Hello,

We build robot grippers for a large maker of flat-pack furniture. We need a bellows vacuum suction cup to pick up rough-sawn boards, chipboard and cardboard, with saw marks about 0.5 mm deep. We expect to buy 10,000 a year.

Each cup must carry 7 kg at rest on a level board, with a safety factor of two at our supply of -0.6 bar. Boards lie up to 8 degrees out of level, and the cup must draw them up by at least 12 mm. No metal may touch them, and a board must not shut off its own suction. Now and then a lip catches on a crate. The arm's breakaway then lets go at 218 N of upward pull, and the cup must not come off.

It screws into our G1/4 female port (ISO 228-1), at least 12 mm deep with a flat face. Our fitters use a 21 mm spanner and tighten to 8 N m. The hose has a 6 mm bore. The cup may reach at most 60 mm below the port face, and cups sit 95 mm apart, so they must not touch when squeezed. Please stay under 80 g, because the robot carries many of them.

The hall is unheated, 0 to 40 °C, dry and full of sawdust, with no oil.

Our customer reopens prices every year. We are aiming at 6 euros a cup, tooling apart, and we don't want to buy the whole cup again each time it wears out.

We assume you have what firms in your trade have: sheet-metal work, die-cutting, injection and rubber moulding, milling, turning and welding, with outside suppliers for castings, plating, springs and standard fittings.

Regards,
Purchasing, gripper systems

## Design

**What the boards ask of the cup**

The payload sets the suction area. 7 kg weighs 68.7 N, so a factor of two needs 137.4 N. At -0.6 bar, or 0.06 N/mm², that is 2,290 mm², a circle of 54 mm. The second load is the 218 N snag. Vacuum cannot produce it: even over the sealing ring's 65 mm inner edge it gives only 199 N. So 218 N is a proof load for the neck and fitting, not a rating of the grip.

**1. One and a half folds**

A flat cup is cheaper and stiffer, but at 8 degrees one edge of an 81 mm lip stands 81 × sin 8° = 11.3 mm off the board, and it cannot lift by 12 mm. A second full fold would follow more easily. From throat to crest is 12.4 mm, so going down and up again adds about 25 mm to a 54 mm cup, and only 60 mm is free. I take one fold above a conical lip.

The throat is 58 mm. At 54 mm it would hold 137.4 N and no more, with nothing spare for a soft batch of rubber, which lets the vacuum draw the throat in. At 58 mm it has 2,642 mm² and holds 158.5 N, 15% more, so it may narrow by 4 mm before the factor drops below two. The crest is 86 mm and should spread to about 88.5 mm as the fold closes, which leaves some 6 mm between neighbours at 95 mm pitch.

**2. Studs end the stroke, not the fold**

Six studs hang from the ceiling on a 36 mm circle, with their tips 15 mm above the contact face. The lip's rim starts at 0.3 mm, so it rises 14.7 mm before the board meets them. Further give in studs and neck should bring the stroke to about 16 mm. Longer studs would shorten the stroke by as much as they grow.

The throat must not land first, or the hinge would take the squeeze. The ceiling is therefore level only near the studs, then climbs at 35 degrees to its highest point, over the throat. Between radii of 30 and 31 mm the room there is 15.1 to 15.9 mm, more than the 14.7 mm needed. Drawn in by the full 4 mm, the throat has only about 14.5 mm and may touch just before the board meets the studs, so the studs must grow by about 0.5 mm, which still leaves 14.2 mm of lift. The model does not have this yet, and the pull test in the softest rubber must also show that the hinge is not pinched.

The gaps between the studs are 6.5 mm at the roots and 12 mm at the tips, so air still reaches the bore when a board lies on them. The metal ends 26 mm up, 11 mm above the tips.

**3. Thick roof, thin fold**

The roof is about 12 mm thick beside the central recess and about 7 mm at 50 mm diameter. It backs the closed fold and keeps it round under load. The fold, crest and outer roof are 1.4 mm, so that they bend easily and the body can be stripped off its mould core. About 4 mm of rubber remains between throat and outer groove. With the bead behind the lip, it keeps the throat round.

The body is natural rubber of 45 Shore A. It springs back well, tears slowly and stays supple at 0 °C. Nitrile would earn its place against oil, and there is none here.

**4. Foam to fill the saw marks**

A bare rubber lip bridges saw marks and leaks along them. A ring of closed-cell polyurethane foam, 65 mm inside and 76 mm outside, fills them. The foam takes 60 kPa at 25% squeeze, the same pressure as the vacuum. Its greatest thickness, square to its face, is 2.7 mm, so it gives about 0.7 mm there.

The relaxed lip is a cone, so the ring's face slopes at 30 degrees. A flat ring pressed onto that cone would be cheaper, but it would keep pulling at its glue. The ring stands 0.3 mm proud of the rim and meets a level board first.

**5. A neck that snaps over a barb**

Rubber bonded to the metal would hold best, but each worn cup would then scrap a good fitting. The price aim and the yearly talks decide this: the body snaps on, and the wear part is rubber and foam only.

- The stem is 12 mm in a bore moulded at 10.5 mm, so the stretched rubber seals.
- The barb is 20.5 mm, a catch of 4.25 mm all round. Its back has 217 mm², so 218 N presses about 1.0 MPa into the rubber.
- The gripping bore is 9 mm tall, so that the collar does not roll over the barb.
- A 20.5 mm spigot fills the 20 mm socket above and steadies the neck. Its 45 degree taper squeezes the rubber against the barb by 0.5 mm.

**6. An aluminium nipple from hexagon bar**

The nipple has about 6.0 cm³ of metal: 16 g in aluminium, 51 g in brass. Brass would add 35 g and break the 80 g limit. I use 6061-T6.

The 21 mm spanner size fixes the bar, and the barb and spigot just fit inside it. The 8.2 mm bore has 53 mm² against the hose's 28 mm², so the cup does not throttle the flow.

The weakest section is the thread relief, 11.3 mm outside and 8.2 mm inside, or 47.5 mm². A straight pull of 218 N puts 4.6 MPa on it. If one edge of the 81 mm lip is caught, the pull also bends it: 218 N × 40.5 mm / 102 mm³ is 87 MPa. Tightening adds 8 N m / (0.2 × 13.2 mm), about 3.0 kN or 64 MPa. Together that is about 155 MPa before torsion, under the alloy's yield of about 275 MPa.

The parallel thread does not seal. The hexagon's flat top does, against the port face, with a thread sealant that also locks.

**Making, at 10,000 a year**

- **Bellows:** compression moulded. A top cavity with a pin forms neck and bore, a split ring forms the outer groove and bead, and one core forms the inside. To leave the core, the throat stretches from 58 to 83.2 mm, or 43%, so the body is stripped warm. A collapsing core would avoid this but costs more to build and run.
- **Nipple:** sawn from hexagon bar and turned in two set-ups, barb end first. Die casting would need slides for the stem and a thread cut afterwards.
- **Sealing ring:** die-cut in one piece from 4 mm sheet, without a butt joint that could leak, then skived to its slope and heel chamfer.
- **Bought in:** rubber compound, bar, foam sheet, adhesive and sealant. The cup has no cables; hose, ejector and valves belong to the cell.

**Assembly and service**

1. Deflash and wash the body, and look for tears at the throat.
2. Roughen and prime the ring's seat, coat seat and ring with flexible contact adhesive, let both turn tacky and press the ring in from below. The heel chamfer centres it.
3. Wet the neck with soapy water. Oil attacks natural rubber and would let the closed fold slip on the roof.
4. Support the roof and push the nipple in from above, barb first, until the barb snaps into the recess and the hexagon meets the top of the neck.
5. Check free return and the open bore, then test at -0.6 bar on a smooth plate and a rough board.

When a cup wears out, unscrew it, cut the old body off and fit a new one with its ring to the same nipple.

**Check against the request**

| Target | Verdict |
|---|---|
| 7 kg at rest, factor of two, -0.6 bar | To be tested in the softest rubber: 158.5 N calculated, a factor of 2.3, and still 2.0 with the throat drawn in by 4 mm |
| 8 degrees of tilt | To be tested; designed for 10 |
| Lift of 12 mm | To be tested under 7 kg and from a tilted board; 14.7 mm free before the studs on a level one, 14.2 mm once they are lengthened |
| No metal on the board, suction kept open | Met on flat boards: 11 mm clear at the studs, nearly 10 mm once they give; limp cardboard to be tested |
| 218 N without coming off | Metal met, at about 155 MPa with tightening and an off-centre pull; rubber body and neck to be tested |
| Seal on 0.5 mm saw marks | To be tested |
| G1/4 port, 21 mm spanner, 8 N m | Met: thread 11 mm long in a 12 mm port |
| 60 mm below the port | Met relaxed, at 54 mm. Tilted 8 degrees, the lip's low edge comes to about 59 mm if it turns about the fold's middle; to be measured, and the neck shortened if it passes 60 mm |
| 95 mm pitch | Met free, at 86 mm. Not shown when closed: about 88.5 mm is an estimate, so the crest must be measured at full squeeze before release |
| 80 g | Met: 71 g specified, about 65 g from the volumes |
| 0 to 40 °C, dry, sawdust | Rubber suits it; wear to be tested |
| 6 euros | Not costed; the reusable nipple, one-piece core and bar stock serve it |

The weak spot is the grip. If the softest rubber we allow lets the throat draw in by more than 4 mm, the cup holds less than 137.4 N and falls short of the factor of two. Before release, a first-off pull test in that rubber must confirm the rating of 137.4 N. At 5 m/s² upwards the same factor allows only 4.6 kg. The neck needs its own pull test at the soft end of the hardness range, with 218 N both straight and at one edge of the lip, which loads one side of the barb more. Stripping without tears and the fatigue life of the hinge over the throat are also still to be proved.

design.py (build123d, millimetres) builds the pieces and their assembly, and ends with product, the parts list, where each made piece names the folder of its shop programs. Its other words: bodies: what moves as one, the first standing still; joins: how the copies of a body hold; joints: a tree, each at 0 in the pose drawn; holds_by: the pair that keeps a setting, or hand, or load; order: each copy with the way it comes from, and how far; show: about six seconds of the product at work; stands: false if it is held, hung or bolted down; mounted: what a wall, door or bench holds; flexes: a piece that bends as the hinge; part_of: the larger machine; carries: the load of its use; yearly: how many are made in a year; spec: the ratings, loads, sizes and flows of such a product; turn: leaves its place by turning; tools: tool points with their payload.

FILE: design.py
"""Bellows suction cup, size 82: 1.5 folds, foam sealing ring, G1/4 male nipple."""

import math

from build123d import *


# The three pieces share one origin, the middle of the contact face; z runs along the air passage.
HEIGHT = 54  # contact face to mounting shoulder
STROKE = 16  # until the work has met the studs, and they and the neck have given under it
TILT = 10  # of the lip, each way
VACUUM_BAR = 0.6
PULL_OFF_N = 218
PAYLOAD_KG = 7  # at rest, half the rated suction force; 4.6 when lifted at 5 m/s2

# Nipple
THREAD_D = 13.157  # G1/4 male, ISO 228-1; tightened to 8 N m with a sealant that also locks it
THREAD_PLAY = 0.06  # off its diameters: the middle of class A
THREAD_PITCH = 25.4 / 19
THREAD_L = 11
THREAD_CHAMFER = 1
RELIEF_D = 11.3
RELIEF_W = 1.2
RELIEF_FLANK = 0.5
AIR_D = 8.2
AIR_CHAMFER = 0.3
HEX_AF = 21  # for a 21 mm spanner
HEX_H = 5
HEX_CORNER_D = 23.5
HEX_CHAMFER_ANGLE = 30
HEX_TOP_D = 20.2  # seals against the holder's port face
HEX_BOTTOM_D = 20.8
HEX_TURN = -8
SPIGOT_L = 4.5  # as wide as the barb; it fills and steadies the neck's mouth, and leaves a collar too tall to roll over the barb
SPIGOT_TAPER = 45  # down to the stem; it takes the push onto the work
STEM_D = 12
STEM_FILLET = 0.4
BARB_D = 20.5
BARB_TIP_D = 13
BARB_TIP_Z = 26
BARB_CONE_H = 3
BARB_LAND = 2
BARB_EDGE_R = 0.3  # keeps the catch from cutting the rubber

# Bellows, outside
NECK_D = 25.5
NECK_DRAFT = 1
NECK_EDGE_R = 0.6
NECK_FILLET = 5
ROOF_ANGLE = 20
CREST_D = 86  # spreads to about 88.5 as the fold closes
CREST_Z = 20.4
CREST_R = 3.3
WALL = 1.4  # of fold, crest and outer roof; thin, so that the body strips off its core
WAIST_D = 65.5  # the bottom of the groove between fold and lip
GROOVE_R = 1
SHOULDER_D = 70.5  # the bead at the lip's root: it keeps the throat round and the foam on the work
SHOULDER_ANGLE = 10
SHOULDER_FLANK = 72
SHOULDER_R = 2.5
SHOULDER_FILLET = 3
LIP_D = 81
LIP_Z = 0.3  # the rim lies all but flush with the foam
LIP_EDGE = 0.8
LIP_EDGE_R = 0.3
LIP_BACK_ANGLE = 46

# Bellows, inside
THROAT_D = 58
THROAT_GIVE = 4  # spare for soft rubber, which lets the vacuum draw the throat in; the rating leaves it out
THROAT_R = 1.5
THROAT_Z = 8
CEILING_Z = 22  # one unbroken face from the recess to the crest, level at the studs' circle
PAD_D = 50  # the level part, which passes inside the throat: the thick roof over it keeps the fold round under load
PAD_ANGLE = 35  # the ceiling rises to the outer roof, and leaves the throat room until the work lies on the studs
PAD_BLEND_R = 10
CEILING_BLEND_R = 2
RECESS_D = 26
RECESS_DEPTH = 2.5
RECESS_DRAFT = 12
SEAT_D = 21.8
STEP_R = 0.8
BORE_D = 10.5  # as moulded; the stem stretches it, and so seals
SOCKET_D = 20  # as moulded; it grips the spigot, and its taper leads the barb in
NECK_SQUEEZE = 0.5  # takes up the end play between the spigot's taper and the barb
STUDS = 6
STUD_CIRCLE_D = 36
STUD_TIP_D = 6
STUD_ROOT_D = 11.5
STUD_H = 7

# Sealing ring
FOAM_T = 4  # the sheet
FOAM_INNER_D = 65  # the seal's inner edge
FOAM_OUTER_D = 76
FOAM_LAND = 0.5  # it meets the work first
FACE_ANGLE = 30  # the lip's slope
HEEL = 2  # a chamfer that centres the ring in its seat


def sin(angle):
    return math.sin(math.radians(angle))


def cos(angle):
    return math.cos(math.radians(angle))


def tan(angle):
    return math.tan(math.radians(angle))


def polar(centre, radius, angle):
    """The point of the section (r, z) at that radius and angle from a centre."""
    return centre[0] + radius * cos(angle), centre[1] + radius * sin(angle)


def slope(low, high, radii):
    """The angle of the straight wall that crosses between two bends; radii is the sum of theirs."""
    rise = math.atan2(high[1] - low[1], abs(high[0] - low[0]))
    return math.degrees(rise - math.asin(radii / math.dist(low, high)))


TOP_Z = HEIGHT + THREAD_L
NECK_TOP_Z = HEIGHT - HEX_H
BARB_BACK_Z = BARB_TIP_Z + BARB_CONE_H + BARB_LAND
HEX_TOP_DROP = (HEX_CORNER_D - HEX_TOP_D) / 2 * tan(HEX_CHAMFER_ANGLE)
HEX_BOTTOM_DROP = (HEX_CORNER_D - HEX_BOTTOM_D) / 2 * tan(HEX_CHAMFER_ANGLE)
SEAT_Z = BARB_BACK_Z - NECK_SQUEEZE
SPIGOT_Z = NECK_TOP_Z - SPIGOT_L
STEM_TOP_Z = SPIGOT_Z - (BARB_D - STEM_D) / 2 / tan(SPIGOT_TAPER)

# The foam is glued into its seat along flank, heel and back. Its face runs from the mouth to the toe, where the land begins.
FOAM_TOE = (FOAM_OUTER_D / 2 - FOAM_LAND, 0)
FOAM_MOUTH = (FOAM_INNER_D / 2, (FOAM_TOE[0] - FOAM_INNER_D / 2) * tan(FACE_ANGLE))
FOAM_SEAT = [(FOAM_INNER_D / 2, FOAM_T), (FOAM_OUTER_D / 2 - HEEL, FOAM_T), (FOAM_OUTER_D / 2, FOAM_T - HEEL)]

# Centres of the two ring hinges, and the fold between them
CREST = (CREST_D / 2 - CREST_R, CREST_Z)
THROAT = (THROAT_D / 2 + THROAT_R, THROAT_Z)
THROAT_ANGLE = slope(FOAM_SEAT[0], THROAT, THROAT_R)
FOLD_Z = (CREST[1] + THROAT[1]) / 2
FOLD_ANGLE = slope(THROAT, CREST, CREST_R + THROAT_R - WALL)


def make_bellows():
    groove_x = WAIST_D / 2 + GROOVE_R
    groove_z = CREST_Z - (CREST[0] - groove_x) * tan(FOLD_ANGLE) - (CREST_R + GROOVE_R) / cos(FOLD_ANGLE)
    ledge = polar((groove_x, groove_z), GROOVE_R, 270 - SHOULDER_ANGLE)
    shoulder = (SHOULDER_D / 2, ledge[1] - (SHOULDER_D / 2 - ledge[0]) * tan(SHOULDER_ANGLE))
    lip_edge = (LIP_D / 2, LIP_Z + LIP_EDGE)
    shoulder_h = shoulder[1] - lip_edge[1] - (LIP_D - SHOULDER_D) / 2 * tan(LIP_BACK_ANGLE)
    shoulder_foot = polar(shoulder, shoulder_h * cos(LIP_BACK_ANGLE) / sin(SHOULDER_FLANK - LIP_BACK_ANGLE), -SHOULDER_FLANK)
    eaves = polar(CREST, CREST_R, 90 - ROOF_ANGLE)
    neck_top = (NECK_D / 2, NECK_TOP_Z)
    neck_root_z = eaves[1] + (eaves[0] - NECK_D / 2) * tan(ROOF_ANGLE)
    neck_root = (NECK_D / 2 + (NECK_TOP_Z - neck_root_z) * tan(NECK_DRAFT), neck_root_z)
    socket_z = STEM_TOP_Z + (SOCKET_D - STEM_D) / 2 / tan(SPIGOT_TAPER)
    bore_z = socket_z - (SOCKET_D - BORE_D) / 2 / tan(SPIGOT_TAPER)
    bore = [(SOCKET_D / 2, NECK_TOP_Z), (SOCKET_D / 2, socket_z), (BORE_D / 2, bore_z), (BORE_D / 2, SEAT_Z)]
    ceiling_foot = polar(CREST, CREST_R - WALL, 90 - ROOF_ANGLE)
    pad_edge = (PAD_D / 2, CEILING_Z)
    pad_h = ceiling_foot[1] + (ceiling_foot[0] - PAD_D / 2) * tan(ROOF_ANGLE) - CEILING_Z
    ceiling_knee = polar(pad_edge, pad_h * cos(ROOF_ANGLE) / sin(PAD_ANGLE + ROOF_ANGLE), PAD_ANGLE)
    rim = (LIP_D / 2, LIP_Z)
    step_z = CEILING_Z + RECESS_DEPTH
    step_edge = (SEAT_D / 2, step_z)
    with BuildPart() as bellows:
        with BuildSketch(Plane.XZ) as section:
            with BuildLine():
                # Fold: a wall of even thickness from the thick throat round the crest
                groove = CenterArc((groove_x, groove_z), GROOVE_R, 90 + FOLD_ANGLE, 180 - FOLD_ANGLE - SHOULDER_ANGLE)
                throat = CenterArc(THROAT, THROAT_R, 90 + FOLD_ANGLE, 180 - FOLD_ANGLE - THROAT_ANGLE)
                crest = CenterArc(CREST, CREST_R, FOLD_ANGLE - 90, 180 - FOLD_ANGLE - ROOF_ANGLE)
                crease = CenterArc(CREST, CREST_R - WALL, FOLD_ANGLE - 90, 180 - FOLD_ANGLE - ROOF_ANGLE)
                Line(groove @ 0, crest @ 0)
                Line(throat @ 0, crease @ 0)
                # Lip: the foam's seat and a flat rim below, a cone up to the bead behind
                Polyline(throat @ 1, *FOAM_SEAT, (FOAM_OUTER_D / 2, LIP_Z), rim, lip_edge,
                         shoulder_foot, shoulder, groove @ 1)
                # Roof, neck, socket and bore, the two-step recess that takes the barb, and the ceiling
                Polyline(crest @ 1, neck_root, neck_top, *bore, (SEAT_D / 2, SEAT_Z),
                         step_edge, (RECESS_D / 2 - RECESS_DEPTH * tan(RECESS_DRAFT), step_z),
                         (RECESS_D / 2, CEILING_Z), pad_edge, ceiling_knee, crease @ 1)
            make_face()
            for corner, radius in [(neck_root, NECK_FILLET), (neck_top, NECK_EDGE_R), (step_edge, STEP_R),
                                   (shoulder, SHOULDER_R), (shoulder_foot, SHOULDER_FILLET),
                                   (rim, LIP_EDGE_R), (pad_edge, PAD_BLEND_R), (ceiling_knee, CEILING_BLEND_R)]:
                fillet(section.vertices().sort_by_distance(corner)[0], radius)
        revolve(axis=Axis.Z)

        # Studs: they carry the work and keep it off the bore; their roots run up the recess wall and into the rising ceiling
        upright = (Align.CENTER, Align.CENTER, Align.MIN)
        with Locations((0, 0, CEILING_Z - STUD_H)), PolarLocations(STUD_CIRCLE_D / 2, STUDS):
            Cone(STUD_TIP_D / 2, STUD_ROOT_D / 2, STUD_H, align=upright)
        with Locations((0, 0, CEILING_Z)), PolarLocations(STUD_CIRCLE_D / 2, STUDS):
            Cylinder(STUD_ROOT_D / 2, RECESS_DEPTH, align=upright)
    return bellows.part


def make_nipple():
    catch = (BARB_D / 2, BARB_BACK_Z)
    stem_root = (STEM_D / 2, BARB_BACK_Z)
    stem = [stem_root, (STEM_D / 2, STEM_TOP_Z), (BARB_D / 2, SPIGOT_Z), (BARB_D / 2, NECK_TOP_Z)]
    bore_ends = [(AIR_D / 2, TOP_Z), (AIR_D / 2, BARB_TIP_Z)]
    barb = [(BARB_TIP_D / 2, BARB_TIP_Z), (BARB_D / 2, BARB_TIP_Z + BARB_CONE_H), catch]
    collar = [(HEX_BOTTOM_D / 2, NECK_TOP_Z), (HEX_CORNER_D / 2, NECK_TOP_Z + HEX_BOTTOM_DROP),
              (HEX_CORNER_D / 2, HEIGHT - HEX_TOP_DROP), (HEX_TOP_D / 2, HEIGHT)]
    relief = [(RELIEF_D / 2, HEIGHT), (RELIEF_D / 2, HEIGHT + RELIEF_W), (THREAD_D / 2, HEIGHT + RELIEF_W + RELIEF_FLANK)]
    thread = [(THREAD_D / 2, TOP_Z - THREAD_CHAMFER), (THREAD_D / 2 - THREAD_CHAMFER, TOP_Z)]
    with BuildPart() as nipple:
        with BuildSketch(Plane.XZ) as section:
            Polygon(*barb, *stem, *collar, *relief, *thread, *bore_ends, align=None)
            fillet(section.vertices().sort_by_distance(catch)[0], BARB_EDGE_R)
            fillet(section.vertices().sort_by_distance(stem_root)[0], STEM_FILLET)
            for corner in bore_ends:
                chamfer(section.vertices().sort_by_distance(corner)[0], AIR_CHAMFER)
        revolve(axis=Axis.Z)

        # Spanner flats, as on the bar
        with BuildSketch():
            RegularPolygon(HEX_AF / 2, 6, major_radius=False)
        extrude(amount=TOP_Z, mode=Mode.INTERSECT)
    return nipple.part


def make_sealing_ring():
    with BuildPart() as ring:
        with BuildSketch(Plane.XZ) as section:
            Polygon(*FOAM_SEAT, (FOAM_OUTER_D / 2, 0), FOAM_TOE, FOAM_MOUTH, align=None)
        revolve(axis=Axis.Z)
    return ring.part


if __name__ == "__main__":
    assembly = Compound(children=[
        Location((0, 0, 0)) * make_bellows(),  # Bellows-1
        Location((0, 0, 0), (0, 0, HEX_TURN)) * make_nipple(),  # Nipple-1
        Location((0, 0, 0)) * make_sealing_ring(),  # Sealing ring-1
    ])

# The only supply is the cell's vacuum, through the nipple's bore. The rating is its force on the throat drawn in by its full give: 137.4 N.
# It holds no safety factor: with the throat drawn in that far, the grip lets go just above it. The air bears on the rubber; the foam is only pressed, never pulled.
SUCTION_N = VACUUM_BAR / 10 * math.pi * (THROAT_D - THROAT_GIVE) ** 2 / 4

product = {
    "name": "Bellows suction cup 82 with sealing ring, G1/4 male",
    "yearly": 10000,
    "pieces": {
        # Natural rubber of 45 Shore A
        "Bellows": {"folder": "bellows", "material": "rubber NR", "finish": "#686e79 rubber"},
        # A bright wrought alloy
        "Nipple": {"folder": "nipple", "material": "aluminium 6061-T6", "finish": "aluminium"},
        # Die-cut from closed-cell polyurethane sheet, 60 kPa at 25% squeeze
        "Sealing ring": {"folder": "sealing_ring", "material": "foam", "finish": "#e8bc1c foam"},
    },
    # The rubber lip is part of the bellows, and moves with the ring
    "bodies": {"neck": ["Nipple-1", "Bellows-1"], "lip": ["Sealing ring-1"]},
    # The ring is bonded all round with a flexible contact adhesive, on a roughened and primed seat
    "joins": [["Nipple-1", "Bellows-1", "snap"], ["Sealing ring-1", "Bellows-1", "glue"]],
    # The fold is guide and return spring: the work tilts the lip, the vacuum draws it up, and the studs stop the work before the throat meets the roof.
    "joints": [
        {"name": "fold", "type": "turn-slide", "on": "neck", "moves": "lip", "at": [0, 0, FOLD_Z],
         "axis": [0, 0, 1], "about": [0, 1, 0], "range": {"slide": [0, STROKE], "turn": [-TILT, TILT]},
         "flexes": "Bellows-1", "holds_by": "load"},
    ],
    "order": [
        {"put": ["Bellows-1"]},
        {"put": ["Sealing ring-1"], "from": [0, 0, -1], "travel": 15},
        {"put": ["Nipple-1"], "from": [0, 0, 1], "travel": 35},
    ],
    "show": [
        {"move": {"fold.turn": TILT}, "seconds": 0.7},
        {"move": {"fold.turn": -TILT}, "seconds": 1.1},
        {"move": {"fold.turn": 0, "fold.slide": STROKE}, "seconds": 1.4},
        {"move": {"fold.slide": STROKE}, "seconds": 1.4},
        {"move": {"fold.slide": 0}, "seconds": 1.4},
    ],
    "tools": [{"on": "Sealing ring-1", "at": [0, 0, 0], "payload_kg": PAYLOAD_KG}],
    "carries": [{"on": ["Bellows-1"], "newtons": round(SUCTION_N, 1)}],
    "stands": False,
    "mounted": ["Nipple-1"],
    "part_of": "robot's vacuum gripper",
    "spec": {
        "size": [CREST_D, CREST_D, TOP_Z],
        "grams": 71,
        "mates": [["Nipple-1", "G1/4"]],
        "loads": [{"on": "Bellows-1", "newtons": PULL_OFF_N, "way": [0, 0, -1]}],
        "flows": [{"of": "air", "bar": -VACUUM_BAR, "in": [0, 0, THROAT[1]], "out": [0, 0, TOP_Z - 1], "bore": AIR_D}],
    },
}
